Subject: Small aircraft for medicine runs to the islands

Hello,

We run the pharmacy boat for a group of small islands. When the boat can't sail, urgent medicine waits on the quay. We want a quadcopter delivery drone that flies itself across by satellite positioning and carries 1 kg of loose packs and small bottles, up to 1.4 litres in all. We need 50 a year.

The longest crossing is 7 km, one way, with up to 4 m/s of headwind. The battery is changed on the far side. With its load on board it should be able to hover for 27 minutes and still have a fifth of the charge left. We already own the packs and want to keep them: six-cell lithium polymer, 22.2 V, 16 Ah, 160 x 84 x 92 mm, 2 kg, with an EC5 plug. It must also work with our 2.4 GHz handsets and our 920 MHz ground stations.

Take-off mass must stay under 6.5 kg, load included. It is wheeled out ready to fly on a trolley 1.2 m square, and the blades must not reach past its edge. The shelf in our van is 350 mm high.

It lives in salt air and some spray. We don't fly in rain. It will come down on concrete, loaded, at up to 1 m/s, and nothing may stay bent. People will carry it any way up with the battery in.

Our own mechanics look after it. They must be able to change a broken arm or motor on the quay with hand keys and without soldering.

We can pay about 3,500 euros each without the battery. We can promise only the first year's order, so please don't count on later years to pay anything off.

Regards,
Island Pharmacy Service

# The design

## What one pack allows

The pack holds 22.2 V × 16 Ah = 355 Wh, of which 80% is 284 Wh. Over 27 minutes (0.45 h) that allows 631 W, so I set 620 W for a loaded hover. I aim at 4 kg for the aircraft with its battery, or 5 kg loaded.

The other load cases:

- **Full thrust:** about twice the loaded weight, for gusts and for stopping a descent. I design each motor mount for 28 N.
- **Touchdown at 1 m/s:** an estimated 126 N on each of four feet.
- **Carried upside down:** the pack pulls with 2 kg × 9.81 = 20 N.

## Choices that shape the aircraft

| Choice | Taken | Weighed | Why it loses |
|---|---|---|---|
| Propeller | 430 mm (17 inch) | 330 mm | Ideal hover power goes as 1/diameter: 30% more |
| | | 508 mm | At the same 0.55 N m, thrust falls to 28 × 430/508 = 23.7 N |
| Frame | H: two booms on two cross tubes | X: four arms from a hub | Saves about 0.13 kg of tube, but needs an angled hub where the battery, electrics and load belong |
| Tubes and plates | Aluminium | Carbon laminate | Could save an estimated 0.3 to 0.6 kg, but costs more, and the price is tight |
| Load | Soft pouch under the body | Moulded box | One year's 50 can't pay for a mould |

The motors stand on a 600 mm square. The discs are 170 mm apart and span 600 + 430 = 1,030 mm.

## Four direct drives

Each propeller is screwed to an adapter on a bought 4110 outrunner, without gears or a brake. At 0.024 N m/A, the controller's 23 A limit gives 0.55 N m.

| | Needed | Available |
|---|---|---|
| Loaded hover | 0.31 N m at 4,200 rpm (estimate) | 0.40 N m continuous |
| Full thrust | 0.55 N m at 5,600 to 6,000 rpm (estimates) | 0.55 N m peak, 6,200 rpm |

At 5 kg the hover torque would be 0.27 N m. The shaft bearings are the motor's own.

## Round tubes that must not twist

All four tubes are 25 × 1 mm. Thrust bends a cross tube by 28 N × 212 mm at the outer clamp, which is 14 MPa on its section modulus of 435 mm³. The pinch screws load the wall more, with an estimated 110 MPa, or 150 with wet threads, of its 240. Stiffness therefore sets the wall, not strength. The motors' sideways modes are estimated at 91 to 100 Hz, above the 70 Hz of a hover.

Clamps hold the tubes, but a slipping clamp could tilt a rotor. The joints that set its angle therefore have a positive stop as well:

- An M3 screw from below pins each motor mount to its boom.
- A hollow acetal bush passes from each T-clamp into the boom. The cross tube's end traps it, and the wires run through its 13 mm bore.
- A 2 mm dowel sets each cross tube in its centre clamps.

Only friction stops a boom from sliding off the cross tubes, but no thrust acts that way. The aircraft's weight does when it is carried by one boom: 5.8 kg × 9.81 = 57 N. A pinch screw tightened to 0.5 N m pulls with about 0.5/(0.2 × 0.003) = 833 N, so even at a friction of 0.1 each of the boom's two clamps holds 2 × 0.1 × 833 = 167 N.

## Battery above, medicine below

Two decks 30 mm apart sandwich the cross tubes' clamps, with the electrics between them. The top deck is a cover and carries the pack. A nylon hoop holds the pack's rear end, a folded stop its front, and a strap goes over the middle. The pack goes in with its nose raised 4.5 degrees.

The pouch hangs by two straps from loops on its roof. Inside, its plan area is about 251 cm² and its height 66 mm. Less the rounded edges, that gives 1.6 litres.

The satellite receiver and its compass sit on a mast at the nose, about 100 mm above the main lead's socket. Flats on the mast and two screws in each flange keep its heading.

## Legs that spring

Each skid is one 2.5 mm plate of 7075-T6, splayed 22 degrees, so that a landing bends it outward. A foot is estimated to yield first at 146 N.

## Wires that unplug

The phase wires run inside the tubes, with three-pole plugs in each cross tube and boom end. A 65 mm reserve lets the inner socket be drawn to the cross tube's mouth. Four 40 A controllers each sit behind a 30 A fuse. The main lead carries 4 × 20 + 3.5 = about 84 A at full thrust, electronics and auxiliary plug included, through a 90 A connector. The 20 A has still to be measured. Pulling the EC5 plug at the mast cuts all power.

## Making fifty

Every process here works without a costly tool.

| Pieces | Material | Process | What it asks of the shape |
|---|---|---|---|
| Booms, cross tubes | 6061-T6 | Sawn, drilled in a jig | Straight stock tube |
| T-clamps, motor mounts, skid collars, clamp blocks | 6061-T6 | Milled | Any slit open to a saw |
| Lower deck, rail brackets, battery stop | 5052-H32 | Laser cut, bent | 1.5 mm inside radius |
| Top deck | 6061-T6 | Laser cut | Flat |
| Skids | 7075-T6 | Laser cut | Flat; the collar gives the splay |
| Adapters, mast fittings | 6061-T6 | Turned | Round, with few milled features |
| Battery frame, boom plugs, aerial holders | PA12 | Nylon powder printing | Inserts for threads that are used again |
| Pouch shells | Felt, cloth-faced | Formed hot | Large radii |
| Motors, controllers, radios, propellers | – | Bought | Standard screw patterns, or flat places for tape and ties |

## Building and mending

The electrics go on the lower deck first, then the clamps and cross tubes. Collars, skids and booms slide on from the sides, and the motors from the ends. The top deck drops over the main lead's socket. The pouch slides in from the rear, and the propellers and battery go on last.

To change a boom, the mechanic loosens two pinch screws, draws it off with its motors and parts two plugs. The motors, T-clamps and boom leads then move to the new tube.

## Verdicts

The model below doesn't yet have a frame proved clear of the hover range, a varnished power board, or carbon parts. The first two hold up its release, as do the tests and the pricing named below, the fence at each landing place and your answers on the hover time and your radios.

| Target | Verdict |
|---|---|
| 1 kg, 1.4 litres | Volume met, 1.6 litres; lift with 1 kg to be tested |
| 27 min loaded hover | Missed: about 25 min. 4,200 rpm × 0.31 N m × 4 = 545 W at the shafts, about 680 W from the pack. Carbon tubes and plates that save 0.3 kg would only just do: 680 W × (5.5/5.8)^1.5 = 628 W of the 631 W allowed. The saving and the 680 W have still to be measured, and the carbon must not touch the aluminium clamps, which it corrodes in salt air. Would you pay more for them, or do 25 minutes suffice? |
| 7 km into 4 m/s | To be tested; at 10 m/s airspeed it takes 19 min. Satellite receiver, compass and flight controller are fitted, but flying itself has still to be set up and tested |
| Under 6.5 kg | Met by estimate: 4.6 kg + 0.2 kg leads + 1 kg = 5.8 kg |
| 1.2 m trolley | Met: 1,030 mm over the blades, standing square to it |
| 350 mm shelf | Met: 298 mm |
| Your packs | Size and plug met, with 3 mm of foam-lined play; whether their leads reach the socket at the mast is to be tested |
| Your radios | Right bands fitted, but the protocols must match too: which makes and models do you have? Range to be tested |
| 1 m/s touchdown | To be tested; 126 N against 146 N at first yield, if all four feet share the load. A landing on one foot first has still to be worked out |
| Carried any way up | To be tested; hoop, stop and strap hold the pack |
| Salt air, spray | To be tested; mostly anodised parts and stainless screws, but open motors. Spray would corrode a bare power board, so it must be varnished after soldering, with its contacts masked, which isn't in the model yet |
| Arm or motor changed by hand keys | Met by layout for booms and motors, as spare motors are supplied with their plugs soldered on. A torque driver must be supplied, set to 0.5 N m for the pinch screws and 0.4 N m for the centre clamps' screws, as a plain key can overload the tube's wall. A bent cross tube needs no soldering either, but the top deck, booms and skids must come off first |
| 3,500 euros | Not costed; parts and work for 50 must be priced before release. Stock tube, cut sheet and the absence of moulds serve it |

What stays open:

- **Mass:** aluminium and the leads put the aircraft about 0.8 kg over my 4 kg aim, and that costs the two minutes of hover that I ask you about above.
- **Thrust:** 4 × 28 N is twice the loaded weight, but a more cautious estimate gives 25.5 N a rotor, or 1.8 times, so thrust must be measured before release.
- **Vibration:** full throttle turns at up to 100 Hz and reaches the sideways modes, so it is for moments only, and the shaking there has to be measured too. A vertical frame mode, estimated at 57 to 87 Hz, may lie in the hover range, so every propeller, spares included, is balanced before it is fitted. A chipped blade undoes that, so the mode has to be measured on the first frame and the tubes' stiffness changed until it clears hover, which may add mass and shorten the hover further.
- **Hard drops:** a 10 cm drop on a slippery floor may leave a small set at the skid's screws. That is 1.4 m/s, above your 1 m/s, and a skid bent by it must be changed.
- **Landing spot:** satellite positioning alone can miss by a metre or more, so the landing places need open ground around them, and a fence that the blades can't reach even at the farthest miss found in tests, to keep people clear of them.

design.py (build123d, millimetres) builds the pieces and their assembly, and ends with product, the parts list, where each made piece names the folder of its shop programs. Its other words: bodies: what moves as one, the first standing still; joins: how the copies of a body hold; joints: a tree, each at 0 in the pose drawn; cables: drawn only; order: each copy with the way it comes from, and how far; show: about six seconds of the product at work; in_place: wound, tied or threaded where it sits; carries: the load of its use; yearly: how many are made in a year; spec: the ratings, loads, sizes and flows of such a product; turn: leaves its place by turning; drives: what moves each axis; tools: tool points with their payload; balances: it walks, flies, swims or balances. Part 1 of 3:

FILE: design.py
"""H-frame delivery quadcopter: 849 mm diagonal, 17 inch propellers, 1 kg of payload. The mast end (-y) is the nose."""

from math import atan2, cos, hypot, pi, radians, sin, sqrt, tan

from build123d import *


# ---- Frame
MOTOR_X, MOTOR_Y = 300, 300
CROSS_Y, TUBE_Z = 100, 128
TUBE_D = 25
TUBE_WALL = 1  # keeps the motors' sideways modes above 90 Hz, clear of the 63 to 70 of a hover
WIRE_HOLE_D, WIRE_HOLE_X = 14, 72  # lets an MR30 socket through
GROMMET_BORE, GROMMET_D, GROMMET_LIP = 10.5, 17, 1
DOWEL_D, DOWEL_L, DOWEL_HOLE_D = 2, 4, 2.1  # ISO 2338; centres and clocks a cross tube in its clamps
# x, y, sense of turning from above, angle of the blades at rest
ROTORS = [(-MOTOR_X, -MOTOR_Y, 1, 74), (MOTOR_X, MOTOR_Y, 1, 155), (MOTOR_X, -MOTOR_Y, -1, 96), (-MOTOR_X, MOTOR_Y, -1, 98)]

# ---- Threads and their holes
M3, M3_CLEAR, M3_SPOTFACE = 3, 3.4, 6
M25, M25_CLEAR = 2.5, 2.9
INSERT_D, INSERT_L = 4, 4  # M3 inserts
MOUTH = 0.3  # lead-in of small bores and pilots

# ---- Slit rings, alike on T-clamps, motor mounts and skid collars
CLAMP_BORE, LEAD_IN = 25.15, 0.4  # slides over drawn tube of 25 +/- 0.1
RING_D, RING_W, RING_FILLET = 29, 8, 5.5
LUG_W, LUG_TOP, LUG_CORNER = 12, 22, 2
PINCH_Z, PINCH_SEAT = 17.8, 4.5
SLIT_W, SLIT_SAW_D, SLIT_SAW_Z = 1.5, 40, 28
SLIT_STOP, RELIEF_SAW_Z = 2, 11  # the saw's centre short of a pinch ring's mouth, and its lowest in the cut behind that ring

# ---- T-clamp
COLLAR_W = 29
SOCKET_D, SOCKET_FLOOR, SOCKET_END = 28, 15, 49
SOCKET_WINDOW_X, SOCKET_WINDOW = 31, (20, 14)
WIRE_WAY_D, BUSH_PLAY = 16, 0.05  # reamed in T-clamp and boom for the wire bush, a hollow dowel
BUSH_BORE, BUSH_NOSE, BUSH_FLANGE_D, BUSH_FLANGE, BUSH_EDGE = 13, 7, 24.8, 1.5, 0.4  # an MR30 plug goes through it
CROSS_L = 2 * (MOTOR_X - SOCKET_FLOOR - BUSH_FLANGE)

# ---- Motor mount, from the motor's axis inward along the boom
SEAT_TOP, SEAT_T, SEAT_NOSE, SEAT_CORNER = 16, 3.5, 15, 6
OUTER_RING_Y, OUTER_RING_W, INNER_RING_Y = 20, 11, 44
MOUNT_END = INNER_RING_Y + RING_W
SPINE_Z, SPINE_FILLET = 7, 2
CLOCK_Y, CLOCK_HOLE_D, CLOCK_SEAT = 27, 3.1, 14.1  # a screw from below pins the outer ring to the boom and draws it tight
MOTOR_PCD, SEAT_RELIEF_D = 25, 9  # usual face of 40 mm outrunners
MOUNT_LIP, LIP_WINDOW = 1, (19, 12)  # stops the mount on the boom, and traps and keys the boom plug
PLUG_FLANGE, PLUG_SPIGOT, PLUG_PLAY, PLUG_WALL, PLUG_BOSS, PLUG_LEAD_IN = 1.5, 2.5, 0.5, 1.5, 9, 0.8
BOOM_END = OUTER_RING_Y + MOUNT_LIP + PLUG_FLANGE
BOOM_L = 2 * (MOTOR_Y - BOOM_END)
MR30_W, MR30_H, MR30_PITCH, MR30_BODY, MR30_NOSE, MR30_PLUG_L, MR30_Y = 11.5, 4.5, 3.5, 6, 6, 12, 25  # Amass MR30
PHASE_JOINT_X = 240  # a second pair in the cross tube parts the boom's lead from the controller's

# ---- Motor, a bought 4110 outrunner; heights from its seat
MOTOR_D = 48
FOOT_D, FOOT_H, FLANGE_D, FLANGE_EDGE, FLANGE_H = 31, 3, 38, 1, 6
SCALLOP_W, SCALLOP_Y, SCALLOP_R = 10.5, 10, 3
STATOR_D, STATOR_BORE, STATOR_Z, STACK, SLOTS = 40.6, 15, 14.5, 10, 12
STATOR_HUB_D, TOOTH_W, SHOE_T, SHOE_ARC, END_TURN, SHOULDER_D = 21, 3.6, 1.5, 24, 3, 17
TUBE_TOP = STATOR_Z + STACK
BAND_Z, BAND_H, BAND_BORE = 12, 15, 45.4
MAGNETS, MAGNET_ARC, AIR_GAP = 14, 21, 0.4
SPIGOT_H, BELL_BORE = 2.5, 42.5
SKIRT_Z, SKIRT_CHAMFER = 7, 2
CAP_Z, CAP_RIM, CAP_CONE, CAP_H, CAP_BOSS_D = BAND_Z + BAND_H, 3.5, 8.5, 10, 19
CAP_ROOM_RIM, CAP_ROOM, CAP_ROOM_D, CAP_SCREW_SPAN = 2, 5, 24, 12
VENTS, VENT_D, VENT_PCD = 6, 10, 31
SHAFT_D, SHAFT_COLLAR_D, SHAFT_TAIL, SHAFT_NOSE, SHAFT_PLAY = 4, 7, 2, 4.5, 0.05

# ---- Propeller adapter
ADAPTER_Z, ADAPTER_H = CAP_Z + CAP_H, 23
ADAPTER_FOOT_H, ADAPTER_WAIST_D, ADAPTER_WAIST, ADAPTER_HEAD_D, ADAPTER_HEAD_Z = 8, 12, (9.5, 13.5), 18, 15.5
ADAPTER_HOLE_DEPTH, ADAPTER_PILOT_DEPTH, PILOT_D, PILOT_L = 6.8, 6, 4, 3

# ---- Propeller, 17 x 5.8 with the usual seat of two M3 screws 12 apart
PROP_Z, PROP_D, PROP_PITCH = ADAPTER_Z + ADAPTER_H, 430, 147
BLADE_RISE = 5
HUB_L, HUB_W, HUB_T, PROP_SCREW_SPAN, PROP_HOLE_D = 34, 22, 3.5, 12, 3.1
WASHER_T = 1.5
# radius, chord, thickness, leading edge ahead of the pitch axis, share of the full pitch angle
BLADE = [(10, 17, 3.2, 8.5, 0), (21, 21, 3, 10, 0.14), (34, 31, 3.2, 13, 0.62), (50, 41, 3.4, 16, 0.94), (70, 45, 3.4, 17.5, 1), (93, 43, 3.1, 17, 1), (118, 38, 2.7, 15, 1),
         (143, 32, 2.3, 12.5, 1), (166, 26, 1.9, 10, 1), (186, 20, 1.5, 7, 1), (203, 13, 1.1, 3.5, 1), (PROP_D / 2, 5, 0.7, -1, 1)]

# ---- Centre body
SHEET_T, TOP_T, BEND_R = 1, 1.2, 1.5
DECK_GAP = 30
LOWER_Z, TOP_Z = TUBE_Z - DECK_GAP / 2 - SHEET_T, TUBE_Z + DECK_GAP / 2
FLOOR_Z, DECK_Z = LOWER_Z + SHEET_T, TOP_Z + TOP_T
CLAMP_XS, CLAMP_L, CLAMP_T, CLAMP_GAP, CLAMP_SPAN = (59, 85), 39, 6, 1, 32
CLAMP_H = (DECK_GAP - CLAMP_GAP) / 2
DECK_X, DECK_Y, DECK_CORNER = 91, 121.5, 5
NOSE_X, NOSE_Y = 52, 136
SIDE_X, SIDE_TOP_Y, SIDE_BOTTOM_Y, SIDE_Z = 96, 112, 98, 89
APRON_TOP_X, APRON_BOTTOM_X, APRON_Z = 86, 80, 91
LOWER_X = SIDE_X - SHEET_T - BEND_R
APRON_Y = DECK_Y + BEND_R + SHEET_T
FLANGE_Z = LOWER_Z - BEND_R
WINDOW_R = 5
TOP_WINDOWS = [(0, 15, 36, 114), (0, 101, 76, 22), (72, 44, 18, 50), (-72, 44, 18, 50), (-72, -44, 18, 50)]  # x, y, length, width
LOWER_WINDOWS = [(0, -96, 88, 34), (0, 96, 88, 34), (0, 0, 30, 100), (53, 0, 44, 34), (-53, 0, 44, 34), (72, 98, 16, 34), (-72, 98, 16, 34), (72, -98, 16, 34), (-72, -98, 16, 34)]
SPACER_D, SPACERS = 6, [(48, 75), (-48, 75), (48, -78), (-48, -78), (83, 0), (-83, 0)]
STRAP_W, STRAP_T = 20, 1.2
SLOT_L, SLOT_W = 22, 3

# ---- Rails and their brackets
RAIL_D, RAIL_Z, RAIL_L, RAIL_HOLE_DEPTH = 5, 177, 185, 9
BRACKET_T, BRACKET_W, BRACKET_FOOT, BRACKET_SHOULDER, BRACKET_TIP_R = 1.5, 42, 5, 17, 5
BRACKET_X = RAIL_L / 2 - CLAMP_XS[1]

# ---- Skids and their collars
SKID_T = 2.5
SKID_SPLAY, SKID_X = 22, 119
SKID_H = TUBE_Z / cos(radians(SKID_SPLAY))
SKID_EYE_W, SKID_EYE_R, SKID_PLAY, SKID_SCREW_Y = 54, 22.5, 1, 17.5
SKID_Y, SKID_FOOT_W, SKID_ARCH, SKID_RUNNER, SKID_BEAM = 116, 14, 12, 9, 7
SKID_LEG_TOP, SKID_LEG_BOTTOM = 20, 12
CROWN = 5  # the collar rises behind the skid's eye and backs it
WEDGE_T, EAR_Y, EAR_TOP, EAR_BOTTOM, EAR_CORNER = 11, 22, 3, -7, 2

# ---- Battery, 6S 16 Ah
PACK_W, PACK_L, PACK_H, PACK_EDGE, PACK_Y = 84, 160, 92, 6, 15
PAD_T, BATTERY_PAD, BATTERY_PAD_X = 3, (18, 140), 29
PACK_Z = DECK_Z + PAD_T
PACK_STRAP_Y = 6
WRAP_FLAP, WRAP_T = (64, 7), 0.5  # the wrapper's fold on the front end
HOOP_Y, HOOP_W, HOOP_T, HOOP_FOOT, HOOP_FOOT_H, HOOP_MOUTH = 92, 26, 3, 7, 7, 1.5
LINER, STOP_LINER = (72, 10), (44, 10)  # foam in the hoop and on the stop takes a pack 2 mm larger or swollen
HOOP_BAR_T, HOOP_BAR_H = 2, 14  # keeps the pack off the rail
HOOP_SCREW_X, HOOP_SCREW_SPAN = 51, 12
STOP_W, STOP_H, STOP_FOOT, STOP_SCREW_SPAN, STOP_SCREW_Y, STOP_CORNER = 48, 14, 14, 28, 9.5, 3  # the pack's front stop, from its face
STOP_Y = PACK_Y - PACK_L / 2 - PAD_T
PACK_TILT = 4.5  # the pack goes into the hoop with its nose raised over the stop
XH_SIZE, XH_PITCH, XH_WAYS, XH_AT = (19.8, 5.7, 7.8), 2.5, 7, (6, 209)  # the balance lead's plug, JST XHP-7; x and z of its top

# ---- Pouch
POUCH_W, POUCH_L, POUCH_CORNER, POUCH_T = 148, 198, 59, 2
POUCH_Z, ZIP_Z, POUCH_TOP, ZIP_W, ZIP_T, ZIP_CHAIN, ZIP_GAP = 32, 59, 102, 21, 1, 0.8, 1
POUCH_BOTTOM_R, POUCH_TOP_R = 14, 18
POUCH_STRAP_Y, POUCH_SLOT_X = 37, 50
HINGE_W, HINGE_FLAT = 66, POUCH_TOP - POUCH_TOP_R - POUCH_BOTTOM_R - POUCH_Z
HINGE_Z, SLIDER_Y = POUCH_Z + POUCH_BOTTOM_R + HINGE_FLAT / 2, -40
LOOP_X, LOOP_W, LOOP_T, LOOP_TAB = 39, 20, 0.8, 8  # webbing loops on the roof, two to a strap
POUCH_PAD_T = 8  # one pad over each loop

# ---- Mast and satellite antenna
MAST_Y, MAST_D, MAST_L = -122, 4, 126
MAST_FOOT_D, MAST_FOOT_H, MAST_FLANGE_D, MAST_FLANGE_T, MAST_SOCKET = 10, 22, 26, 2, 9
MAST_HEAD_H, ANTENNA_D, ANTENNA_H = 13, 54, 11
MAST_Z = DECK_Z + MAST_FOOT_H - MAST_SOCKET
ANTENNA_Z = MAST_Z + MAST_L - MAST_SOCKET + MAST_HEAD_H
MAST_SET_SCREW, MAST_SOCKET_D = 4.5, 4.1
MAST_SCREW_SPAN = 19
MAST_FLAT, MAST_FLAT_L, ANTENNA_HOLE_DEPTH = 0.5, 4, 5  # flats under the set screws and two screws in each flange fix the compass's heading

# ---- Electrics between the decks
BOARD_X, BOARD_FRONT, BOARD_REAR, BOARD_T, BOARD_CORNER, BOARD_HOLES, BOARD_HOLE_D, BOARD_SPACER = 36, -58, 49, 1.6, 4, 45, 3.2, 4
BOARD_Z = FLOOR_Z + BOARD_SPACER
BOARD_TOP = BOARD_Z + BOARD_T
XT30_PIN_X, XT30_Y, XT30_PITCH, XT30_W, XT30_H, XT30_BODY, XT30_NOSE, XT30_PLUG_L = 28, 7.5, 5, 10, 5.2, 8, 6, 12  # Amass XT30
XT90_AT, XT90_PITCH, XT90_W, XT90_H, XT90_BODY, XT90_NOSE, XT90_PLUG_L = (-8, -45), 10.9, 20.8, 10.2, 24.6, 12, 13  # Amass XT90
XT30_HOLE_D, XT90_HOLE_D, PIN_PLAY, PIN_TAIL = 1.9, 3.8, 0.3, 1
SIGNAL_SOCKET_AT, AUX_PADS = (8, 44), [(-30.8, -50), (-26, -50)]
FC_SIZE, FC_PAD, FC_PAD_AT, FC_PORT_Z = (38, 50, 15), 10, (12, 18), 10.5
FC_Z = BOARD_TOP + PAD_T
GH_W, GH_H, GH_L, GH_IN = 8.75, 4.15, 5.7, 3.5  # JST GHR-06V-S
PLUG_GRIP = 0.04
FC_PORTS = {"rotor 1": (-19, -6, 180), "rotor 2": (19, 6, 0), "rotor 3": (19, -6, 0), "rotor 4": (-19, 6, 180), "antenna": (-8, -25, 270), "lamp": (8, -25, 270),
            "telemetry": (-19, -17, 180), "receiver": (19, 17, 0), "buzzer": (-19, 17, 180), "power": (8, 25, 90), "arming": (-8, 25, 90)}
ESC_SIZE, ESC_Y, ESC_LEAD_Z = (24, 48, 11), 44, 8
TIE_W, TIE_T, TIE_SLOT = 2.5, 1, (2, 5)
RECEIVER_SIZE, RECEIVER_AT = (30, 18, 10), (20, 68)
RADIO_SIZE, RADIO_AT = (34, 18, 10), (-22, -71)
BUZZER_D, BUZZER_H, BUZZER_AT = 14, 7, (-30, 68)
BUTTON_AT, BUTTON_D, BUTTON_HEAD_D, BUTTON_HEAD_H, BUTTON_THREAD_L, BUTTON_DEPTH, BUTTON_TABS = (-51, 58), 12, 14, 1.5, 12, 18, 5
BUTTON_CAP_D, BUTTON_TRAVEL, BUTTON_NUT_Z = 9, 1.5, 2
POWER_HOLE_AT, DECK_HOLE_D, DECK_GROMMET_BORE, DECK_GROMMET_LIP = (57, -45), 26, 22, 1.5  # the deck lifts off over the main lead's EC5 socket
ANTENNA_HOLE_AT, SIGNAL_HOLE_D = (-34, -81), 11  # lets a JST GH plug through
ANTENNA_LEAD_D, AUX_LEAD_D, MAIN_D, LEAD_TIE_AT = 3, 2, 4.8, (10, -93)

# ---- Electrics in view
LAMP_SIZE, LAMP_X, LAMP_Z = (26, 19, 8), 18, 100.5
EC5_W, EC5_H, EC5_SOCKET_L, EC5_PLUG_L, EC5_NOSE, EC5_PITCH = 20, 10, 24, 14, 10, 10
EC5_Z, EC5_TURN, EC5_TIE_AT = 182, -40, 14
AUX_SIZE, AUX_AT, AUX_LEAN = (17, 8.5, 28), (-15, -131, 68), -17
AERIAL_D, AERIAL_ROOT_D, AERIAL_ROOT_L, AERIAL_L, WHIP_L = 3, 5, 26, 92, 130
HOLDER_T, HOLDER_W, HOLDER_ARM, HOLDER_SLIT = 9, 10, 7, 1.6
HOLDERS = [(-1, -93, 101, -42, 1), (-1, -74, 100, 35, 1), (1, 66, 100, 0, -1)]  # side, y and z of the screw, lean of the aerial, side of the screw

UP = (Align.CENTER, Align.CENTER, Align.MIN)
DOWN = (Align.CENTER, Align.CENTER, Align.MAX)
SIGNS = (-1, 1)
CORNERS = [(sx, sy) for sx in SIGNS for sy in SIGNS]


# ================================================================ Shared sketches and features
def near(shapes, points, reach=0.05):
    """The vertices that lie at the given points of a sketch."""
    return [v for v in shapes if any(hypot(v.X - x, v.Y - y) < reach for x, y in points)]


def lugged_ring(d):
    """A clamp ring with its lug upward."""
    with BuildSketch() as ring:
        Circle(d / 2)
        Rectangle(LUG_W, LUG_TOP, align=(Align.CENTER, Align.MIN))
        fillet(ring.vertices().group_by(Axis.Y)[-1], LUG_CORNER)
        root = sqrt(d * d - LUG_W * LUG_W) / 2
        fillet(near(ring.vertices(), [(s * LUG_W / 2, root) for s in SIGNS]), RING_FILLET)
    return ring.sketch


def pinch_holes(plane):
    """Spot face, clearance hole and M3 thread across a lug; the plane lies in the slit, its normal toward the head."""
    with Locations(plane):
        Cylinder(M3 / 2, RING_D / 2, align=DOWN, mode=Mode.SUBTRACT)
        Cylinder(M3_CLEAR / 2, RING_D / 2, align=UP, mode=Mode.SUBTRACT)
    with Locations(plane.offset(PINCH_SEAT)):
        Cylinder(M3_SPOTFACE / 2, RING_D / 2, align=UP, mode=Mode.SUBTRACT)


def saw_slit(plane, start, end):
    """The cut of a slitting saw that runs along the plane's x over a lug."""
    with BuildSketch(plane) as cut:
        with Locations(((start + end) / 2, SLIT_SAW_Z)):
            SlotCenterToCenter(abs(end - start), SLIT_SAW_D)
    return extrude(cut.sketch, SLIT_W / 2, both=True, mode=Mode.PRIVATE)


def saw_relief(plane):
    """The cut behind a pinch ring that frees one half of it to close; the plane is the ring's back face, its y toward the lug."""
    with BuildSketch(plane) as cut:
        with Locations((SLIT_SAW_D / 2, (RELIEF_SAW_Z + LUG_TOP) / 2)):
            SlotCenterToCenter(LUG_TOP - RELIEF_SAW_Z, SLIT_SAW_D, 90)
    return extrude(cut.sketch, -SLIT_W, mode=Mode.PRIVATE)


def lead_in(plane):
    """The chamfer at a clamp bore's mouth; the plane's normal points out of the bore."""
    return plane.location * Cone(CLAMP_BORE / 2, CLAMP_BORE / 2 + LEAD_IN, LEAD_IN, align=DOWN, mode=Mode.PRIVATE)


def turned(profile):
    """A half section of (radius, height) corners, for a revolve about z."""
    with BuildSketch(Plane.XZ) as section:
        with BuildLine():
            Polyline(profile, close=True)
        make_face()
    return section.sketch


def bend_section(t, radius=BEND_R):
    """A quarter bend about the origin, in the first quadrant."""
    with BuildSketch() as arc:
        Circle(radius + t)
        Circle(radius, mode=Mode.SUBTRACT)
        Rectangle(radius + t, radius + t, align=(Align.MIN, Align.MIN), mode=Mode.INTERSECT)
    return arc.sketch


# ================================================================ Tubes and clamps
def make_boom():
    with BuildPart() as boom:
        with BuildSketch(Plane.XZ):
            Circle(TUBE_D / 2)
            Circle(TUBE_D / 2 - TUBE_WALL, mode=Mode.SUBTRACT)
        extrude(amount=BOOM_L / 2, both=True)
        with BuildSketch(Plane.YZ):
            with Locations((-CROSS_Y, 0), (CROSS_Y, 0)):
                Circle(WIRE_WAY_D / 2)
        extrude(amount=TUBE_D, mode=Mode.SUBTRACT)
        with Locations(*[(0, s * (MOTOR_Y - CLOCK_Y), 0) for s in SIGNS]):
            Cylinder(CLOCK_HOLE_D / 2, TUBE_D, align=DOWN, mode=Mode.SUBTRACT)
    return boom.part


def make_cross_tube():
    with BuildPart() as tube:
        with BuildSketch(Plane.YZ):
            Circle(TUBE_D / 2)
            Circle(TUBE_D / 2 - TUBE_WALL, mode=Mode.SUBTRACT)
        extrude(amount=CROSS_L / 2, both=True)
        with BuildSketch(Plane.XZ):
            with Locations((-WIRE_HOLE_X, 0), (WIRE_HOLE_X, 0)):
                Circle(WIRE_HOLE_D / 2)
        extrude(amount=-TUBE_D, mode=Mode.SUBTRACT)
        with Locations((CLAMP_XS[0], 0, 0)):
            Cylinder(DOWEL_HOLE_D / 2, TUBE_D, align=DOWN, mode=Mode.SUBTRACT)
    return tube.part


def t_clamp_side(collar_lug):
    """The T-clamp seen along the boom, with or without the collar's lug."""
    with BuildSketch() as side:
        Circle(RING_D / 2)
        Rectangle(SOCKET_END, RING_D, align=(Align.MIN, Align.CENTER))
        with Locations((SOCKET_END, 0)):
            Rectangle(RING_W, LUG_TOP, align=(Align.MAX, Align.MIN))
        roots = [(SOCKET_END - RING_W, RING_D / 2)]
        if collar_lug:
            Rectangle(LUG_W, LUG_TOP, align=(Align.CENTER, Align.MIN))
            fillet(near(side.vertices(), [(s * LUG_W / 2, LUG_TOP) for s in SIGNS]), 1)
            roots += [(LUG_W / 2, RING_D / 2), (-LUG_W / 2, sqrt(RING_D ** 2 - LUG_W ** 2) / 2)]
        fillet(near(side.vertices(), roots), RING_FILLET)
    return side.sketch


def make_t_clamp():
    """A collar round the boom (y) and a socket for the cross tube (+x), each slit and pinched by one screw."""
    with BuildPart() as clamp:
        with BuildSketch(Plane.XZ):
            add(t_clamp_side(False))
        extrude(amount=COLLAR_W / 2, both=True)
        with BuildSketch(Plane.XZ):
            add(t_clamp_side(True))
        extrude(amount=LUG_W / 2, both=True)
        with BuildSketch(Plane.YZ.offset(SOCKET_FLOOR)):
            Rectangle(2 * RING_D, 2 * RING_D)
            add(lugged_ring(SOCKET_D), mode=Mode.SUBTRACT)
        extrude(amount=SOCKET_END, mode=Mode.SUBTRACT)
        with BuildSketch(Plane.XZ):
            Circle(CLAMP_BORE / 2)
            with Locations((SOCKET_WINDOW_X, 0)):
                RectangleRounded(*SOCKET_WINDOW, RING_FILLET)
        extrude(amount=COLLAR_W, both=True, mode=Mode.SUBTRACT)
        with Locations(Plane.YZ.offset(SOCKET_FLOOR)):
            Cylinder(CLAMP_BORE / 2, SOCKET_END, align=UP, mode=Mode.SUBTRACT)
            Cylinder(WIRE_WAY_D / 2, SOCKET_FLOOR, align=DOWN, mode=Mode.SUBTRACT)
        for mouth in (Plane.YZ.offset(SOCKET_END), *(Plane((0, s * COLLAR_W / 2, 0), z_dir=(0, s, 0)) for s in SIGNS)):
            add(lead_in(mouth), mode=Mode.SUBTRACT)
        pinch_holes(Plane((0, 0, PINCH_Z), z_dir=(-1, 0, 0)))
        pinch_holes(Plane((SOCKET_END - RING_W / 2, 0, PINCH_Z), z_dir=(0, 1, 0)))
        add(saw_slit(Plane.YZ, -COLLAR_W, COLLAR_W), mode=Mode.SUBTRACT)
        add(saw_slit(Plane.XZ, SOCKET_END + SLIT_STOP, 2 * SOCKET_END), mode=Mode.SUBTRACT)
        add(saw_relief(Plane.YZ.offset(SOCKET_END - RING_W)), mode=Mode.SUBTRACT)
    return clamp.part


def bush_profile():
    bore, nose, flange, edge = BUSH_BORE / 2, (WIRE_WAY_D - BUSH_PLAY) / 2, BUSH_FLANGE_D / 2, BUSH_EDGE
    return [(bore + edge, -BUSH_NOSE), (nose - edge, -BUSH_NOSE), (nose, edge - BUSH_NOSE), (nose, 0), (flange, 0), (flange, BUSH_FLANGE),
            (bore + edge, BUSH_FLANGE), (bore, BUSH_FLANGE - edge), (bore, edge - BUSH_NOSE)]


def make_wire_bush():
    """Its nose pins the boom in the T-clamp and shields the wires; the cross tube holds its flange on the socket's floor (z = 0)."""
    with BuildPart() as bush:
        revolve(turned(bush_profile()), Axis.Z)
    return bush.part


def mount_shoulders():
    """The mount's outer ring, with square shoulders that carry the seat."""
    with BuildSketch() as ring:
        Circle(RING_D / 2)
        Rectangle(RING_D, SEAT_TOP, align=(Align.CENTER, Align.MIN))
    return ring.sketch


def seat_outline():
    with BuildSketch() as seat:
        with Locations((0, -SEAT_NOSE)):
            Rectangle(RING_D, SEAT_NOSE + OUTER_RING_Y, align=(Align.CENTER, Align.MIN))
        fillet(seat.vertices().group_by(Axis.Y)[0], SEAT_CORNER)
    return seat.sketch


def make_motor_mount():
    """Two rings round the boom (y), a spine between them, and the motor's seat beyond the boom's end."""
    with BuildPart() as mount:
        with BuildSketch(Plane.XZ.offset(-MOUNT_END)):
            add(lugged_ring(RING_D))
        extrude(amount=MOUNT_END - OUTER_RING_Y - OUTER_RING_W)
        with Locations((0, INNER_RING_Y, SEAT_TOP)):
            Box(2 * RING_D, RING_D, RING_D, align=(Align.CENTER, Align.MAX, Align.MIN), mode=Mode.SUBTRACT)
        with BuildSketch(Plane.YZ):  # the window between the rings
            with Locations(((OUTER_RING_Y + OUTER_RING_W + INNER_RING_Y) / 2, SPINE_Z)):
                RectangleRounded(INNER_RING_Y - OUTER_RING_Y - OUTER_RING_W, 2 * RING_D, SPINE_FILLET, align=(Align.CENTER, Align.MAX))
        extrude(amount=RING_D, both=True, mode=Mode.SUBTRACT)
        with BuildSketch(Plane.XZ.offset(-OUTER_RING_Y)):
            add(mount_shoulders())
        extrude(amount=-OUTER_RING_W)
        with BuildSketch(Plane.XY.offset(SEAT_TOP)):
            add(seat_outline())
        extrude(amount=-SEAT_T)
        with BuildSketch(Plane.XZ.offset(-OUTER_RING_Y - MOUNT_LIP)):
            Circle(CLAMP_BORE / 2)
        extrude(amount=-MOUNT_END, mode=Mode.SUBTRACT)
        with BuildSketch(Plane.XZ.offset(-OUTER_RING_Y)):
            RectangleRounded(*LIP_WINDOW, RING_FILLET)
        extrude(amount=-MOUNT_LIP, mode=Mode.SUBTRACT)
        add(lead_in(Plane((0, MOUNT_END, 0), z_dir=(0, 1, 0))), mode=Mode.SUBTRACT)
        with Locations((0, 0, SEAT_TOP)):
            Hole(SEAT_RELIEF_D / 2, SEAT_T)
            with PolarLocations(MOTOR_PCD / 2, 4, 45):
                Hole(M3_CLEAR / 2, SEAT_T)
        pinch_holes(Plane((0, MOUNT_END - RING_W / 2, PINCH_Z), z_dir=(1, 0, 0)))
        add(saw_slit(Plane.YZ, MOUNT_END + SLIT_STOP, 2 * MOUNT_END), mode=Mode.SUBTRACT)
        add(saw_relief(Plane((0, INNER_RING_Y, 0), x_dir=(-1, 0, 0), z_dir=(0, 1, 0))), mode=Mode.SUBTRACT)
        with Locations((0, CLOCK_Y, 0)):
            Cylinder(CLOCK_HOLE_D / 2, RING_D, align=DOWN, mode=Mode.SUBTRACT)
        with Locations((0, CLOCK_Y, -CLOCK_SEAT)):
            Cylinder(M3_SPOTFACE / 2, RING_D, align=DOWN, mode=Mode.SUBTRACT)
    return mount.part


TUBE_BORE = TUBE_D - 2 * TUBE_WALL
PLUG_INSERT = Plane((0, -sqrt(TUBE_BORE ** 2 - INSERT_D ** 2) / 2, BOOM_END - CLOCK_Y), z_dir=(0, -1, 0))  # its rim bears on the tube's wall


def make_boom_plug():
    """Shuts the boom's end (z = 0), leads it into the mount, and holds the motor's socket and the clocking screw's insert."""
    spigot, flange, floor = (TUBE_BORE - PLUG_PLAY) / 2, (CLAMP_BORE - PLUG_PLAY) / 2, BOOM_END - MR30_Y - MR30_BODY
    pocket = (MR30_W + PLUG_PLAY, MR30_H + PLUG_PLAY)
    with BuildPart() as plug:
        Cylinder(TUBE_BORE / 2, PLUG_BOSS, align=DOWN)
        chamfer(plug.edges().sort_by(Axis.Z)[0], PLUG_LEAD_IN)
        Box(2 * INSERT_D, TUBE_D, PLUG_BOSS, align=(Align.CENTER, Align.MAX, Align.MAX), mode=Mode.INTERSECT)
        revolve(turned([(0, PLUG_FLANGE), (flange - PLUG_LEAD_IN, PLUG_FLANGE), (flange, PLUG_FLANGE - PLUG_LEAD_IN), (flange, 0), (spigot, 0),
                        (spigot, PLUG_LEAD_IN - PLUG_SPIGOT), (spigot - PLUG_LEAD_IN, -PLUG_SPIGOT), (0, -PLUG_SPIGOT)]), Axis.Z)
        with Locations(PLUG_INSERT):
            Cylinder(INSERT_D / 2, 2 * (INSERT_L + 2), mode=Mode.SUBTRACT)
        with BuildSketch():
            RectangleRounded(*[size + 2 * PLUG_WALL for size in pocket], PLUG_WALL)
        extrude(amount=floor - PLUG_WALL)
        with BuildSketch(Plane.XY.offset(PLUG_FLANGE)):  # the key in the mount's lip
            RectangleRounded(*[size - PLUG_PLAY for size in LIP_WINDOW], RING_FILLET - PLUG_PLAY / 2)
        extrude(amount=MOUNT_LIP)
        with Locations((0, 0, floor)):
            Box(*pocket, TUBE_D, align=UP, mode=Mode.SUBTRACT)
        with BuildSketch():  # the way for the three wires
            SlotCenterToCenter(2 * MR30_PITCH, MR30_PITCH)
        extrude(amount=-TUBE_D, mode=Mode.SUBTRACT)
    return plug.part


def clamp_half_outline():
    with BuildSketch() as half:
        with Locations((0, CLAMP_GAP / 2)):
            Rectangle(CLAMP_L, CLAMP_H, align=(Align.CENTER, Align.MIN))
        Circle(TUBE_D / 2, mode=Mode.SUBTRACT)
    return half.sketch


def clamp_half(hole_d):
    """Half a centre clamp about the tube's axis (x); the gap between two halves lets the screws squeeze."""
    with BuildPart() as half:
        with BuildSketch(Plane.YZ):
            add(clamp_half_outline())
        extrude(amount=CLAMP_T / 2, both=True)
        with Locations(*[(0, s * CLAMP_SPAN / 2, DECK_GAP / 2) for s in SIGNS]):
            Hole(hole_d / 2)
    return half.part


def make_clamp_half():
    """Reamed in the middle; one half under each tube takes its dowel."""
    plain = clamp_half(M3_CLEAR)
    with BuildPart() as half:
        add(plain)
        Cylinder(DOWEL_D / 2, DECK_GAP, align=UP, mode=Mode.SUBTRACT)
    return half.part


def make_clamp_cap():
    """Tapped through: for the clamp screws from below, and the top deck's screws from above."""
    return clamp_half(M3)


# ================================================================ Landing gear
def skid_collar_outline():
    with BuildSketch() as outline:
        add(lugged_ring(RING_D), rotation=180)
        with Locations((0, CROWN)):
            Circle(RING_D / 2)
        with Locations((0, (EAR_TOP + EAR_BOTTOM) / 2)):
            RectangleRounded(2 * EAR_Y, EAR_TOP - EAR_BOTTOM, EAR_CORNER)
        fillet(near(outline.vertices(), [(s * sqrt(RING_D ** 2 / 4 - (z - centre) ** 2), z) for s in SIGNS for z, centre in ((EAR_TOP, CROWN), (EAR_BOTTOM, 0))]), RING_FILLET)
    return outline.sketch


SKID_FACE = Plane((WEDGE_T, 0, 0), x_dir=(0, 1, 0), z_dir=(cos(radians(SKID_SPLAY)), 0, sin(radians(SKID_SPLAY))))


def make_skid_collar():
    """A slit ring on the cross tube (x), whose slanted face splays the skid."""
    with BuildPart() as collar:
        with BuildSketch(Plane.YZ):
            add(skid_collar_outline())
            Circle(CLAMP_BORE / 2, mode=Mode.SUBTRACT)
        extrude(amount=RING_D)
        split(bisect_by=SKID_FACE, keep=Keep.BOTTOM)
        add(lead_in(Plane((0, 0, 0), z_dir=(-1, 0, 0))), mode=Mode.SUBTRACT)
        with Locations(SKID_FACE):
            with Locations((-SKID_SCREW_Y, 0), (SKID_SCREW_Y, 0)):
                Hole(M3 / 2)
        pinch_holes(Plane((RING_W, 0, -PINCH_Z), z_dir=(0, 1, 0)))
        add(saw_slit(Plane((0, 0, 0), x_dir=(1, 0, 0), z_dir=(0, 1, 0)), -RING_D, RING_D), mode=Mode.SUBTRACT)
    return collar.part


def skid_outline():
    """The skid in the flat, the origin midway between the two tubes, which pass slantwise through its eyes."""
    knee, foot, eye = -2 * SKID_EYE_R, SKID_Y - SKID_FOOT_W, CROSS_Y + SKID_EYE_W / 2
    with BuildSketch() as skid:
        with BuildLine():
            Polyline((-foot, -SKID_H), (-SKID_Y, -SKID_H), (-SKID_Y, knee), (-eye, 0), (eye, 0), (SKID_Y, knee), (SKID_Y, -SKID_H), (foot, -SKID_H))
            ThreePointArc((foot, -SKID_H), (0, SKID_ARCH - SKID_H), (-foot, -SKID_H))
        make_face()
        fillet(near(skid.vertices(), [(s * SKID_Y, -SKID_H) for s in SIGNS]), 6)
        fillet(near(skid.vertices(), [(s * SKID_Y, knee) for s in SIGNS]), 100)
        with Locations((-CROSS_Y, 0), (CROSS_Y, 0)):
            SlotOverall(SKID_EYE_W, 2 * SKID_EYE_R)
        fillet(near(skid.vertices(), [(s * (CROSS_Y - SKID_EYE_W / 2), 0) for s in SIGNS]), 6)
        with BuildSketch(mode=Mode.SUBTRACT) as window:
            low, high, sill = SKID_Y - SKID_LEG_BOTTOM, SKID_Y - SKID_LEG_TOP, SKID_RUNNER - SKID_H
            with BuildLine():
                Polyline((-low, sill), (-high, knee), (-CROSS_Y + 2 * SKID_EYE_R, -SKID_BEAM), (CROSS_Y - 2 * SKID_EYE_R, -SKID_BEAM), (high, knee), (low, sill))
                ThreePointArc((low, sill), (0, sill + SKID_ARCH), (-low, sill))
            make_face()
            fillet(near(window.vertices(), [(s * low, sill) for s in SIGNS]), 6)
            fillet(near(window.vertices(), [(s * x, y) for s in SIGNS for x, y in ((high, knee), (CROSS_Y - 2 * SKID_EYE_R, -SKID_BEAM))]), 30)
        drop = SKID_T * tan(radians(SKID_SPLAY))
        with Locations((-CROSS_Y, -drop / 2), (CROSS_Y, -drop / 2)):
            SlotOverall(TUBE_D / cos(radians(SKID_SPLAY)) + drop + SKID_PLAY, TUBE_D + SKID_PLAY, 90, mode=Mode.SUBTRACT)
        with Locations(*[(sy * CROSS_Y + s * SKID_SCREW_Y, 0) for sy, s in CORNERS]):
            Circle(M3_CLEAR / 2, mode=Mode.SUBTRACT)
    return skid.sketch


def make_skid():
    with BuildPart() as skid:
        extrude(skid_outline(), SKID_T)
    return skid.part


# ================================================================ Decks, rails and battery frame
CLAMP_SCREWS = [(sx * x, sy * CROSS_Y + s * CLAMP_SPAN / 2) for x in CLAMP_XS for sx, sy in CORNERS for s in SIGNS]
HOOP_SCREWS = [(sx * HOOP_SCREW_X, HOOP_Y + s * HOOP_SCREW_SPAN / 2) for sx, s in CORNERS]
STOP_SCREWS = [(s * STOP_SCREW_SPAN / 2, STOP_Y - STOP_SCREW_Y) for s in SIGNS]
MAST_SCREWS = [(0, s * MAST_SCREW_SPAN / 2) for s in SIGNS]
BOARD_SCREWS = [(sx * BOARD_HOLES / 2, sy * BOARD_HOLES / 2) for sx, sy in CORNERS]
QUARTERS = [(1 if x > 0 else -1, 1 if y > 0 else -1) for x, y, _, _ in ROTORS]
ESC_PLACES = [(sx * WIRE_HOLE_X, sy * ESC_Y) for sx, sy in QUARTERS]


def top_deck_outline():
    with BuildSketch() as deck:
        RectangleRounded(2 * DECK_X, 2 * DECK_Y, DECK_CORNER)
        with BuildLine():
            ThreePointArc((-NOSE_X, -DECK_Y), (0, -NOSE_Y), (NOSE_X, -DECK_Y))
            Line((NOSE_X, -DECK_Y), (-NOSE_X, -DECK_Y))
        make_face()
        for x, y, length, width in TOP_WINDOWS:
            with Locations((x, y)):
                RectangleRounded(length, width, WINDOW_R, mode=Mode.SUBTRACT)
        with Locations(*[(s * (PACK_W + SLOT_W) / 2, PACK_STRAP_Y) for s in SIGNS]):
            SlotOverall(SLOT_L + SLOT_W, SLOT_W, 90, mode=Mode.SUBTRACT)
        with Locations(*[(LEAD_TIE_AT[0], LEAD_TIE_AT[1] + s * (MAIN_D + TIE_SLOT[0] / 2)) for s in SIGNS]):
            RectangleRounded(*TIE_SLOT, 0.5, rotation=90, mode=Mode.SUBTRACT)
        for d, places in ((M3_CLEAR, CLAMP_SCREWS + SPACERS + HOOP_SCREWS + STOP_SCREWS + [(x, MAST_Y + y) for x, y in MAST_SCREWS]), (BUTTON_D + 0.2, [BUTTON_AT]),
                          (DECK_HOLE_D, [POWER_HOLE_AT]), (SIGNAL_HOLE_D, [ANTENNA_HOLE_AT])):
            with Locations(*places):
                Circle(d / 2, mode=Mode.SUBTRACT)
    return deck.sketch


def make_top_deck():
    with BuildPart() as deck:
        extrude(top_deck_outline(), TOP_T)
    return deck.part


def lower_deck_base():
    with BuildSketch() as base:
        RectangleRounded(2 * LOWER_X, 2 * DECK_Y, DECK_CORNER)
        for x, y, length, width in LOWER_WINDOWS:
            with Locations((x, y)):
                RectangleRounded(length, width, WINDOW_R, mode=Mode.SUBTRACT)
        with Locations(*[(x + s * (size[0] + TIE_SLOT[0]) / 2, y) for size, places in ((ESC_SIZE, ESC_PLACES), (RADIO_SIZE, [RADIO_AT])) for x, y in places for s in SIGNS]):
            RectangleRounded(*TIE_SLOT, 0.5, mode=Mode.SUBTRACT)
        with Locations(*[(sx * (POUCH_SLOT_X + SLOT_W / 2), sy * POUCH_STRAP_Y) for sx, sy in CORNERS]):
            SlotOverall(SLOT_L + SLOT_W, SLOT_W, 90, mode=Mode.SUBTRACT)
        with Locations(*CLAMP_SCREWS, *SPACERS, *BOARD_SCREWS):
            Circle(M3_CLEAR / 2, mode=Mode.SUBTRACT)
    return base.sketch


def flange_outline(top, bottom, z):
    """A flange that hangs from its bend (y = 0) to the height z."""
    with BuildSketch() as flange:
        Polygon((-top, 0), (-bottom, z - FLANGE_Z), (bottom, z - FLANGE_Z), (top, 0), align=None)
        fillet(flange.vertices().group_by(Axis.Y)[0], DECK_CORNER)
    return flange.sketch


def side_flange(side):
    with BuildSketch() as flange:
        add(flange_outline(SIDE_TOP_Y, SIDE_BOTTOM_Y, SIDE_Z))
        with Locations(*[(y, z - FLANGE_Z) for s, y, z, _, _ in HOLDERS if s == side]):
            Circle(M3_CLEAR / 2, mode=Mode.SUBTRACT)
    return flange.sketch


def apron_flange():
    with BuildSketch() as flange:
        add(flange_outline(APRON_TOP_X, APRON_BOTTOM_X, APRON_Z))
        with Locations((LAMP_X, LAMP_Z - FLANGE_Z)):
            Circle(SIGNAL_HOLE_D / 2, mode=Mode.SUBTRACT)
    return flange.sketch


def make_lower_deck():
    """An upturned tray: the side flanges carry the aerials, the apron the lamp."""
    with BuildPart() as deck:
        extrude(lower_deck_base(), SHEET_T)
        for s in SIGNS:
            with BuildSketch(Plane((s * LOWER_X, 0, -BEND_R), x_dir=(s, 0, 0), z_dir=(0, -s, 0))):
                add(bend_section(SHEET_T))
            extrude(amount=SIDE_TOP_Y, both=True)
            with BuildSketch(Plane((s * (SIDE_X - SHEET_T / 2), 0, -BEND_R), x_dir=(0, 1, 0), z_dir=(1, 0, 0))):
                add(side_flange(s))
            extrude(amount=SHEET_T / 2, both=True)
        with BuildSketch(Plane((0, -DECK_Y, -BEND_R), x_dir=(0, -1, 0), z_dir=(-1, 0, 0))):
            add(bend_section(SHEET_T))
        extrude(amount=APRON_TOP_X, both=True)
        with BuildSketch(Plane((0, SHEET_T - APRON_Y, -BEND_R), x_dir=(1, 0, 0), z_dir=(0, -1, 0))):
            add(apron_flange())
        extrude(amount=SHEET_T)
    return deck.part


def bracket_foot():
    with BuildSketch() as foot:
        with Locations((-BRACKET_FOOT, 0)):
            Rectangle(BRACKET_FOOT + BRACKET_X - BEND_R, BRACKET_W, align=(Align.MIN, Align.CENTER))
        fillet(foot.vertices().group_by(Axis.X)[0], 3)
        with Locations(*[(0, s * CLAMP_SPAN / 2) for s in SIGNS]):
            Circle(M3_CLEAR / 2, mode=Mode.SUBTRACT)
    return foot.sketch


def bracket_upright():
    """The pointed upright, from the end of its bend (y = 0)."""
    start = BRACKET_T + BEND_R
    rail, shoulder = RAIL_Z - DECK_Z - start, BRACKET_SHOULDER - start
    with BuildSketch() as upright:
        Polygon((-BRACKET_W / 2, 0), (BRACKET_W / 2, 0), (BRACKET_W / 2, shoulder), (0, rail + 1.6 * BRACKET_TIP_R), (-BRACKET_W / 2, shoulder), align=None)
        fillet(upright.vertices().sort_by(Axis.Y)[-1], BRACKET_TIP_R)
        fillet(near(upright.vertices(), [(s * BRACKET_W / 2, shoulder) for s in SIGNS]), 12)
        with Locations((0, rail)):
            Circle(M25_CLEAR / 2, mode=Mode.SUBTRACT)
    return upright.sketch


def make_rail_bracket():
    with BuildPart() as bracket:
        extrude(bracket_foot(), BRACKET_T)
        with BuildSketch(Plane((BRACKET_X - BEND_R, 0, BRACKET_T + BEND_R), x_dir=(1, 0, 0), z_dir=(0, 1, 0))):
            add(bend_section(BRACKET_T))
        extrude(amount=BRACKET_W / 2, both=True)
        with BuildSketch(Plane((BRACKET_X, 0, BRACKET_T + BEND_R), x_dir=(0, 1, 0), z_dir=(1, 0, 0))):
            add(bracket_upright())
        extrude(amount=BRACKET_T)
    return bracket.part


def make_rail():
    with BuildPart() as rail:
        Cylinder(RAIL_D / 2, RAIL_L, rotation=(0, 90, 0))
        with Locations(*[Plane((s * RAIL_L / 2, 0, 0), z_dir=(s, 0, 0)) for s in SIGNS]):
            Hole(M25 / 2, RAIL_HOLE_DEPTH)
    return rail.part


def make_battery_frame():
    """The hoop that holds the pack's rear end down; the rear rail runs through it, behind the bar that stops the pack."""
    inside, height = PACK_W + 2 * PAD_T, PACK_H + 2 * PAD_T
    with BuildPart() as hoop:
        with BuildSketch(Plane.XZ) as section:
            Rectangle(inside + 2 * HOOP_T, height + HOOP_T, align=(Align.CENTER, Align.MIN))
            fillet(section.vertices().group_by(Axis.Y)[-1], 1.5)
            Rectangle(inside + 2 * HOOP_T + 2 * HOOP_FOOT, HOOP_FOOT_H, align=(Align.CENTER, Align.MIN))
            fillet(near(section.vertices(), [(s * (inside / 2 + HOOP_T), HOOP_FOOT_H) for s in SIGNS]), 3)
            RectangleRounded(inside, 2 * height, 3, mode=Mode.SUBTRACT)
        extrude(amount=HOOP_W / 2, both=True)
        with BuildSketch(Plane.XZ.offset(HOOP_W / 2)):  # the lead-in of its mouth
            RectangleRounded(inside + 2 * HOOP_MOUTH, 2 * (height + HOOP_MOUTH), 3 + HOOP_MOUTH)
        extrude(amount=-HOOP_MOUTH, taper=45, mode=Mode.SUBTRACT)
        with Locations((0, PACK_Y + PACK_L / 2 - HOOP_Y, RAIL_Z - DECK_Z)):
            Box(inside, HOOP_BAR_T, HOOP_BAR_H, align=(Align.CENTER, Align.MIN, Align.CENTER))
        with Locations(Plane((0, CROSS_Y - HOOP_Y, RAIL_Z - DECK_Z), z_dir=(1, 0, 0))):
            Cylinder(RAIL_D / 2 + 0.25, 2 * inside, mode=Mode.SUBTRACT)
        with Locations(*[(x, y - HOOP_Y, 0) for x, y in HOOP_SCREWS]):
            Cylinder(INSERT_D / 2, INSERT_L + 1, align=UP, mode=Mode.SUBTRACT)
    return hoop.part


def stop_foot():
    """The battery stop's foot, ahead of its face (y = 0)."""
    with BuildSketch() as foot:
        with Locations((0, -STOP_FOOT)):
            Rectangle(STOP_W, STOP_FOOT - BRACKET_T - BEND_R, align=(Align.CENTER, Align.MIN))
        fillet(foot.vertices().group_by(Axis.Y)[0], STOP_CORNER)
        with Locations(*[(x, y - STOP_Y) for x, y in STOP_SCREWS]):
            Circle(M3_CLEAR / 2, mode=Mode.SUBTRACT)
    return foot.sketch


def stop_upright():
    """From the end of its bend (y = 0)."""
    with BuildSketch() as upright:
        Rectangle(STOP_W, STOP_H - BRACKET_T - BEND_R, align=(Align.CENTER, Align.MIN))
        fillet(upright.vertices().group_by(Axis.Y)[-1], STOP_CORNER)
    return upright.sketch


def make_battery_stop():
    """Keeps the pack's rear end in the hoop."""
    bend = BRACKET_T + BEND_R
    with BuildPart() as stop:
        extrude(stop_foot(), BRACKET_T)
        with BuildSketch(Plane((0, -bend, bend), x_dir=(0, 1, 0), z_dir=(-1, 0, 0))):
            add(bend_section(BRACKET_T))
        extrude(amount=STOP_W / 2, both=True)
        with BuildSketch(Plane((0, 0, bend), x_dir=(1, 0, 0), z_dir=(0, -1, 0))):
            add(stop_upright())
        extrude(amount=BRACKET_T)
    return stop.part


# ================================================================ Motor
def make_motor_base():
    """Four arms and the stator's tube; the bearings inside it are left out"""
    bore = (SHAFT_D + SHAFT_PLAY) / 2
    with BuildPart() as base:
        revolve(turned([(bore, 0), (FOOT_D / 2, 0), (FOOT_D / 2, FOOT_H), (FLANGE_D / 2, FLANGE_H - FLANGE_EDGE), (FLANGE_D / 2, FLANGE_H), (SHOULDER_D / 2, FLANGE_H),
                        (SHOULDER_D / 2, STATOR_Z), (STATOR_BORE / 2, STATOR_Z), (STATOR_BORE / 2, TUBE_TOP), (bore, TUBE_TOP)]), Axis.Z)
        with BuildSketch():
            with PolarLocations(SCALLOP_Y, 4):
                RectangleRounded(FLANGE_D / 2, SCALLOP_W, SCALLOP_R, align=(Align.MIN, Align.CENTER))
        extrude(amount=FLANGE_H, mode=Mode.SUBTRACT)
        with PolarLocations(MOTOR_PCD / 2, 4, 45):
            Cylinder(M3 / 2, FLANGE_H, align=UP, mode=Mode.SUBTRACT)
    return base.part


def make_bell_cap():
    """With the shaft, whose nose centres the adapter."""
    shaft, collar, above, below = SHAFT_D / 2, SHAFT_COLLAR_D / 2, TUBE_TOP - CAP_Z + SHAFT_PLAY, -CAP_Z - SHAFT_PLAY
    nose = CAP_H + SHAFT_NOSE
    with BuildPart() as cap:
        revolve(turned([(BELL_BORE / 2, -SPIGOT_H), (BAND_BORE / 2, -SPIGOT_H), (BAND_BORE / 2, 0), (MOTOR_D / 2, 0), (MOTOR_D / 2, CAP_RIM - 1), (MOTOR_D / 2 - 1.5, CAP_RIM + 0.5),
                        (CAP_BOSS_D / 2 + 1, CAP_CONE), (CAP_BOSS_D / 2, CAP_H), (0, CAP_H), (0, CAP_ROOM), (CAP_ROOM_D / 2, CAP_ROOM), (BELL_BORE / 2, CAP_ROOM_RIM)]), Axis.Z)
        revolve(turned([(0, below - SHAFT_TAIL), (collar, below - SHAFT_TAIL), (collar, below), (shaft, below), (shaft, above), (collar, above), (collar, CAP_H),
                        (shaft, CAP_H), (shaft, nose - MOUTH), (shaft - MOUTH, nose), (0, nose)]), Axis.Z)
        with Locations((0, 0, CAP_H)):
            with PolarLocations(VENT_PCD / 2, VENTS):
                Hole(VENT_D / 2, CAP_H)
            with Locations(*[(0, s * CAP_SCREW_SPAN / 2) for s in SIGNS]):
                Hole(M3 / 2, CAP_H)
    return cap.part


def sector(r0, r1, arc):
    with BuildSketch() as shape:
        Circle(r1)
        Circle(r0, mode=Mode.SUBTRACT)
        Polygon((0, 0), *[(2 * r1, s * 2 * r1 * tan(radians(arc / 2))) for s in SIGNS], align=None, mode=Mode.INTERSECT)
    return shape.sketch


def make_flux_ring():
    """With its magnets."""
    magnet = sector(STATOR_D / 2 + AIR_GAP, (BAND_BORE + MOTOR_D) / 4, MAGNET_ARC)
    with BuildPart() as ring:
        Cylinder(MOTOR_D / 2, BAND_H, align=UP)
        Cylinder(BAND_BORE / 2, BAND_H, align=UP, mode=Mode.SUBTRACT)
        with BuildSketch(Plane.XY.offset(STATOR_Z - BAND_Z)):
            with PolarLocations(0, MAGNETS):
                add(magnet)
        extrude(amount=STACK)
    return ring.part


def make_bell_skirt():
    h = BAND_Z - SKIRT_Z
    with BuildPart() as skirt:
        revolve(turned([(BELL_BORE / 2, 0), (MOTOR_D / 2 - SKIRT_CHAMFER, 0), (MOTOR_D / 2, SKIRT_CHAMFER), (MOTOR_D / 2, h), (BAND_BORE / 2, h),
                        (BAND_BORE / 2, h + SPIGOT_H), (BELL_BORE / 2, h + SPIGOT_H)]), Axis.Z)
    return skirt.part


def make_stator_core():
    shoe = sector(STATOR_D / 2 - SHOE_T, STATOR_D / 2, SHOE_ARC)
    with BuildPart() as core:
        with BuildSketch():
            Circle(STATOR_HUB_D / 2)
            with PolarLocations(0, SLOTS):
                Rectangle(STATOR_D / 2 - SHOE_T / 2, TOOTH_W, align=(Align.MIN, Align.CENTER))
                add(shoe)
            Circle(STATOR_BORE / 2, mode=Mode.SUBTRACT)
        extrude(amount=STACK)
    return core.part

def make_stator_winding():
    """Twelve coils and the ring of wire that links them."""
    r0, r1, half = STATOR_HUB_D / 2 + 0.3, STATOR_D / 2 - SHOE_T - 0.8, tan(radians(180 / SLOTS - 1.5))
    with BuildPart() as coil:
        for r in (r0, r1):
            with BuildSketch(Plane.YZ.offset(r)):
                with Locations((0, STACK / 2)):
                    RectangleRounded(2 * r * half, STACK + 2 * END_TURN, 2.2)
        loft()
        Box(STATOR_D, TOOTH_W, STACK, align=UP, mode=Mode.SUBTRACT)
    with BuildPart() as winding:
        with PolarLocations(0, SLOTS):
            add(coil.part)
        with BuildSketch(Plane.XY.offset(-END_TURN - 0.5)):
            Circle(r0 + 3)
            Circle(r0 - 0.5, mode=Mode.SUBTRACT)
        extrude(amount=1.5)
    return winding.part


def adapter_profile():
    pilot = (PILOT_D - 0.05) / 2
    return [(0, 0), (CAP_BOSS_D / 2, 0), (CAP_BOSS_D / 2, ADAPTER_FOOT_H - 0.5), (CAP_BOSS_D / 2 - 0.5, ADAPTER_FOOT_H), (ADAPTER_WAIST_D / 2, ADAPTER_WAIST[0]),
            (ADAPTER_WAIST_D / 2, ADAPTER_WAIST[1]), (ADAPTER_HEAD_D / 2, ADAPTER_HEAD_Z), (ADAPTER_HEAD_D / 2, ADAPTER_H), (pilot, ADAPTER_H),
            (pilot, ADAPTER_H + PILOT_L - MOUTH), (pilot - MOUTH, ADAPTER_H + PILOT_L), (0, ADAPTER_H + PILOT_L)]


def make_prop_adapter():
    """Two screws, in flutes across the propeller, hold it on the motor's cap."""
    with BuildPart() as adapter:
        revolve(turned(adapter_profile()), Axis.Z)
        with Locations(Plane((0, 0, 0), z_dir=(0, 0, -1))):
            CounterSinkHole(SHAFT_D / 2, SHAFT_D / 2 + MOUTH, ADAPTER_PILOT_DEPTH, 90)
        with BuildSketch(Plane.XY.offset(ADAPTER_FOOT_H)):
            with Locations(*[(0, s * CAP_SCREW_SPAN) for s in SIGNS]):
                SlotCenterToCenter(CAP_SCREW_SPAN, M3_SPOTFACE, 90)
        extrude(amount=ADAPTER_H, mode=Mode.SUBTRACT)
        with Locations(*[(0, s * CAP_SCREW_SPAN / 2, ADAPTER_FOOT_H) for s in SIGNS]):
            Hole(M3_CLEAR / 2, ADAPTER_FOOT_H)
        with Locations(*[(s * PROP_SCREW_SPAN / 2, 0, ADAPTER_H) for s in SIGNS]):
            Cylinder(M3 / 2, ADAPTER_HOLE_DEPTH, align=DOWN, mode=Mode.SUBTRACT)
    return adapter.part


def prop_washer_outline():
    with BuildSketch() as washer:
        Circle(ADAPTER_HEAD_D / 2 + 0.5)
        with Locations(*[(s * PROP_SCREW_SPAN / 2, 0) for s in SIGNS]):
            Circle(M3_CLEAR / 2, mode=Mode.SUBTRACT)
    return washer.sketch


def make_prop_washer():
    with BuildPart() as washer:
        extrude(prop_washer_outline(), WASHER_T)
    return washer.part


def blade_section(radius, chord, thick, ahead, share, sense):
    """An aerofoil across the blade, turned to its pitch angle; at the root it is a plain oval."""
    angle, camber = share * atan2(PROP_PITCH, 2 * pi * radius), 0.04 * chord * share
    middle = HUB_T / 2 + BLADE_RISE * (radius - BLADE[0][0]) / (PROP_D / 2 - BLADE[0][0])
    points = []
    for k in range(17):  # from the trailing edge over the top to the nose, and back underneath
        u = (1 + cos(pi * k / 8)) / 2
        y, z = ahead - u * chord, thick / 2 * sin(pi * k / 8) * (1 + share * (0.3 - 0.8 * u)) + camber * (4 * u * (1 - u) - 0.9)
        points.append(Vector(radius, sense * (y * cos(angle) - z * sin(angle)), middle + y * sin(angle) + z * cos(angle)))
    nose = (points[9] - points[7]) / 2
    top = Edge.make_spline(points[:9], [(points[1] - points[0]) * 0.8, nose], parameters=list(range(9)), scale=False)
    underside = Edge.make_spline(points[8:], [nose, (points[16] - points[15]) * 0.8], parameters=list(range(9)), scale=False)
    return Face(Wire([top, underside]))


def propeller(sense):
    sections = [blade_section(*row, sense) for row in BLADE]
    with BuildPart() as blade:
        loft(sections)
    with BuildPart() as prop:
        with BuildSketch():
            Ellipse(HUB_L / 2, HUB_W / 2)
            Rectangle(2 * BLADE[0][0], HUB_W + 1, mode=Mode.INTERSECT)
            Circle(PILOT_D / 2, mode=Mode.SUBTRACT)
            with Locations(*[(s * PROP_SCREW_SPAN / 2, 0) for s in SIGNS]):
                Circle(PROP_HOLE_D / 2, mode=Mode.SUBTRACT)
        extrude(amount=HUB_T)
        with PolarLocations(0, 2):
            add(blade.part)
    return prop.part


def make_propeller_ccw():
    return propeller(1)


def make_propeller_cw():
    return propeller(-1)


# ================================================================ Mast
def mast_fitting_profile(height):
    """A flange on z = 0 and a stem that takes the mast."""
    return [(0, 0), (MAST_FLANGE_D / 2, 0), (MAST_FLANGE_D / 2, MAST_FLANGE_T - 0.5), (MAST_FLANGE_D / 2 - 0.5, MAST_FLANGE_T), (MAST_FOOT_D / 2 + 1.5, MAST_FLANGE_T),
            (MAST_FOOT_D / 2, MAST_FLANGE_T + 1.5), (MAST_FOOT_D / 2, height - 1), (MAST_FOOT_D / 2 - 1, height), (0, height)]


def mast_fitting(height):
    with BuildPart() as fitting:
        revolve(turned(mast_fitting_profile(height)), Axis.Z)
        with Locations((0, 0, height)):
            CounterSinkHole(MAST_SOCKET_D / 2, MAST_SOCKET_D / 2 + MOUTH, MAST_SOCKET, 90)
        with Locations(*MAST_SCREWS):
            Cylinder(M3_CLEAR / 2, MAST_FLANGE_T, align=UP, mode=Mode.SUBTRACT)
        with Locations(Plane((0, 0, height - MAST_SET_SCREW), z_dir=(1, 0, 0))):
            Cylinder(M3 / 2, MAST_FOOT_D, align=UP, mode=Mode.SUBTRACT)
    return fitting.part


def make_mast_foot():
    return mast_fitting(MAST_FOOT_H)


def make_mast_head():
    return mast_fitting(MAST_HEAD_H)


def mast_washer_outline():
    with BuildSketch() as washer:
        Circle(MAST_FLANGE_D / 2)
        with Locations(*MAST_SCREWS):
            Circle(M3_CLEAR / 2, mode=Mode.SUBTRACT)
    return washer.sketch


def make_mast_washer():
    """Backs the deck under the mast's foot."""
    with BuildPart() as washer:
        extrude(mast_washer_outline(), WASHER_T)
    return washer.part


MAST_FLATS = (MAST_SOCKET - MAST_SET_SCREW, MAST_L - MAST_SOCKET + MAST_SET_SCREW)


def make_mast():
    with BuildPart() as mast:
        Cylinder(MAST_D / 2, MAST_L, align=UP)
        with Locations(*[(MAST_D / 2 - MAST_FLAT, 0, z) for z in MAST_FLATS]):
            Box(MAST_D, MAST_D, MAST_FLAT_L, align=(Align.MIN, Align.CENTER, Align.CENTER), mode=Mode.SUBTRACT)
    return mast.part


def make_antenna():
    r = ANTENNA_D / 2
    with BuildPart() as antenna:
        with BuildSketch(Plane.XZ):
            with BuildLine():
                Polyline((0, ANTENNA_H), (0, 0), (r - 5, 0), (r, 3), (r, 5))
                Spline((r, 5), (r - 7, ANTENNA_H - 1.5), (0, ANTENNA_H), tangents=((-0.3, 1), (-1, 0)))
            make_face()
        revolve(axis=Axis.Z)
        with Locations(*MAST_SCREWS):
            Cylinder(M3 / 2, ANTENNA_HOLE_DEPTH, align=UP, mode=Mode.SUBTRACT)
    return antenna.part


# ================================================================ Pouch, pads and straps
def pouch_form(height, edge, inset=0.0, past=0.0):
    """A pouch shell's body, its rim on z = 0."""
    with BuildPart() as form:
        with BuildSketch(Plane.XY.offset(-past)):
            RectangleRounded(POUCH_W - 2 * inset, POUCH_L - 2 * inset, POUCH_CORNER - inset)
        extrude(amount=height - inset + past)
        fillet(form.edges().group_by(Axis.Z)[-1], edge - inset)
    return form.part
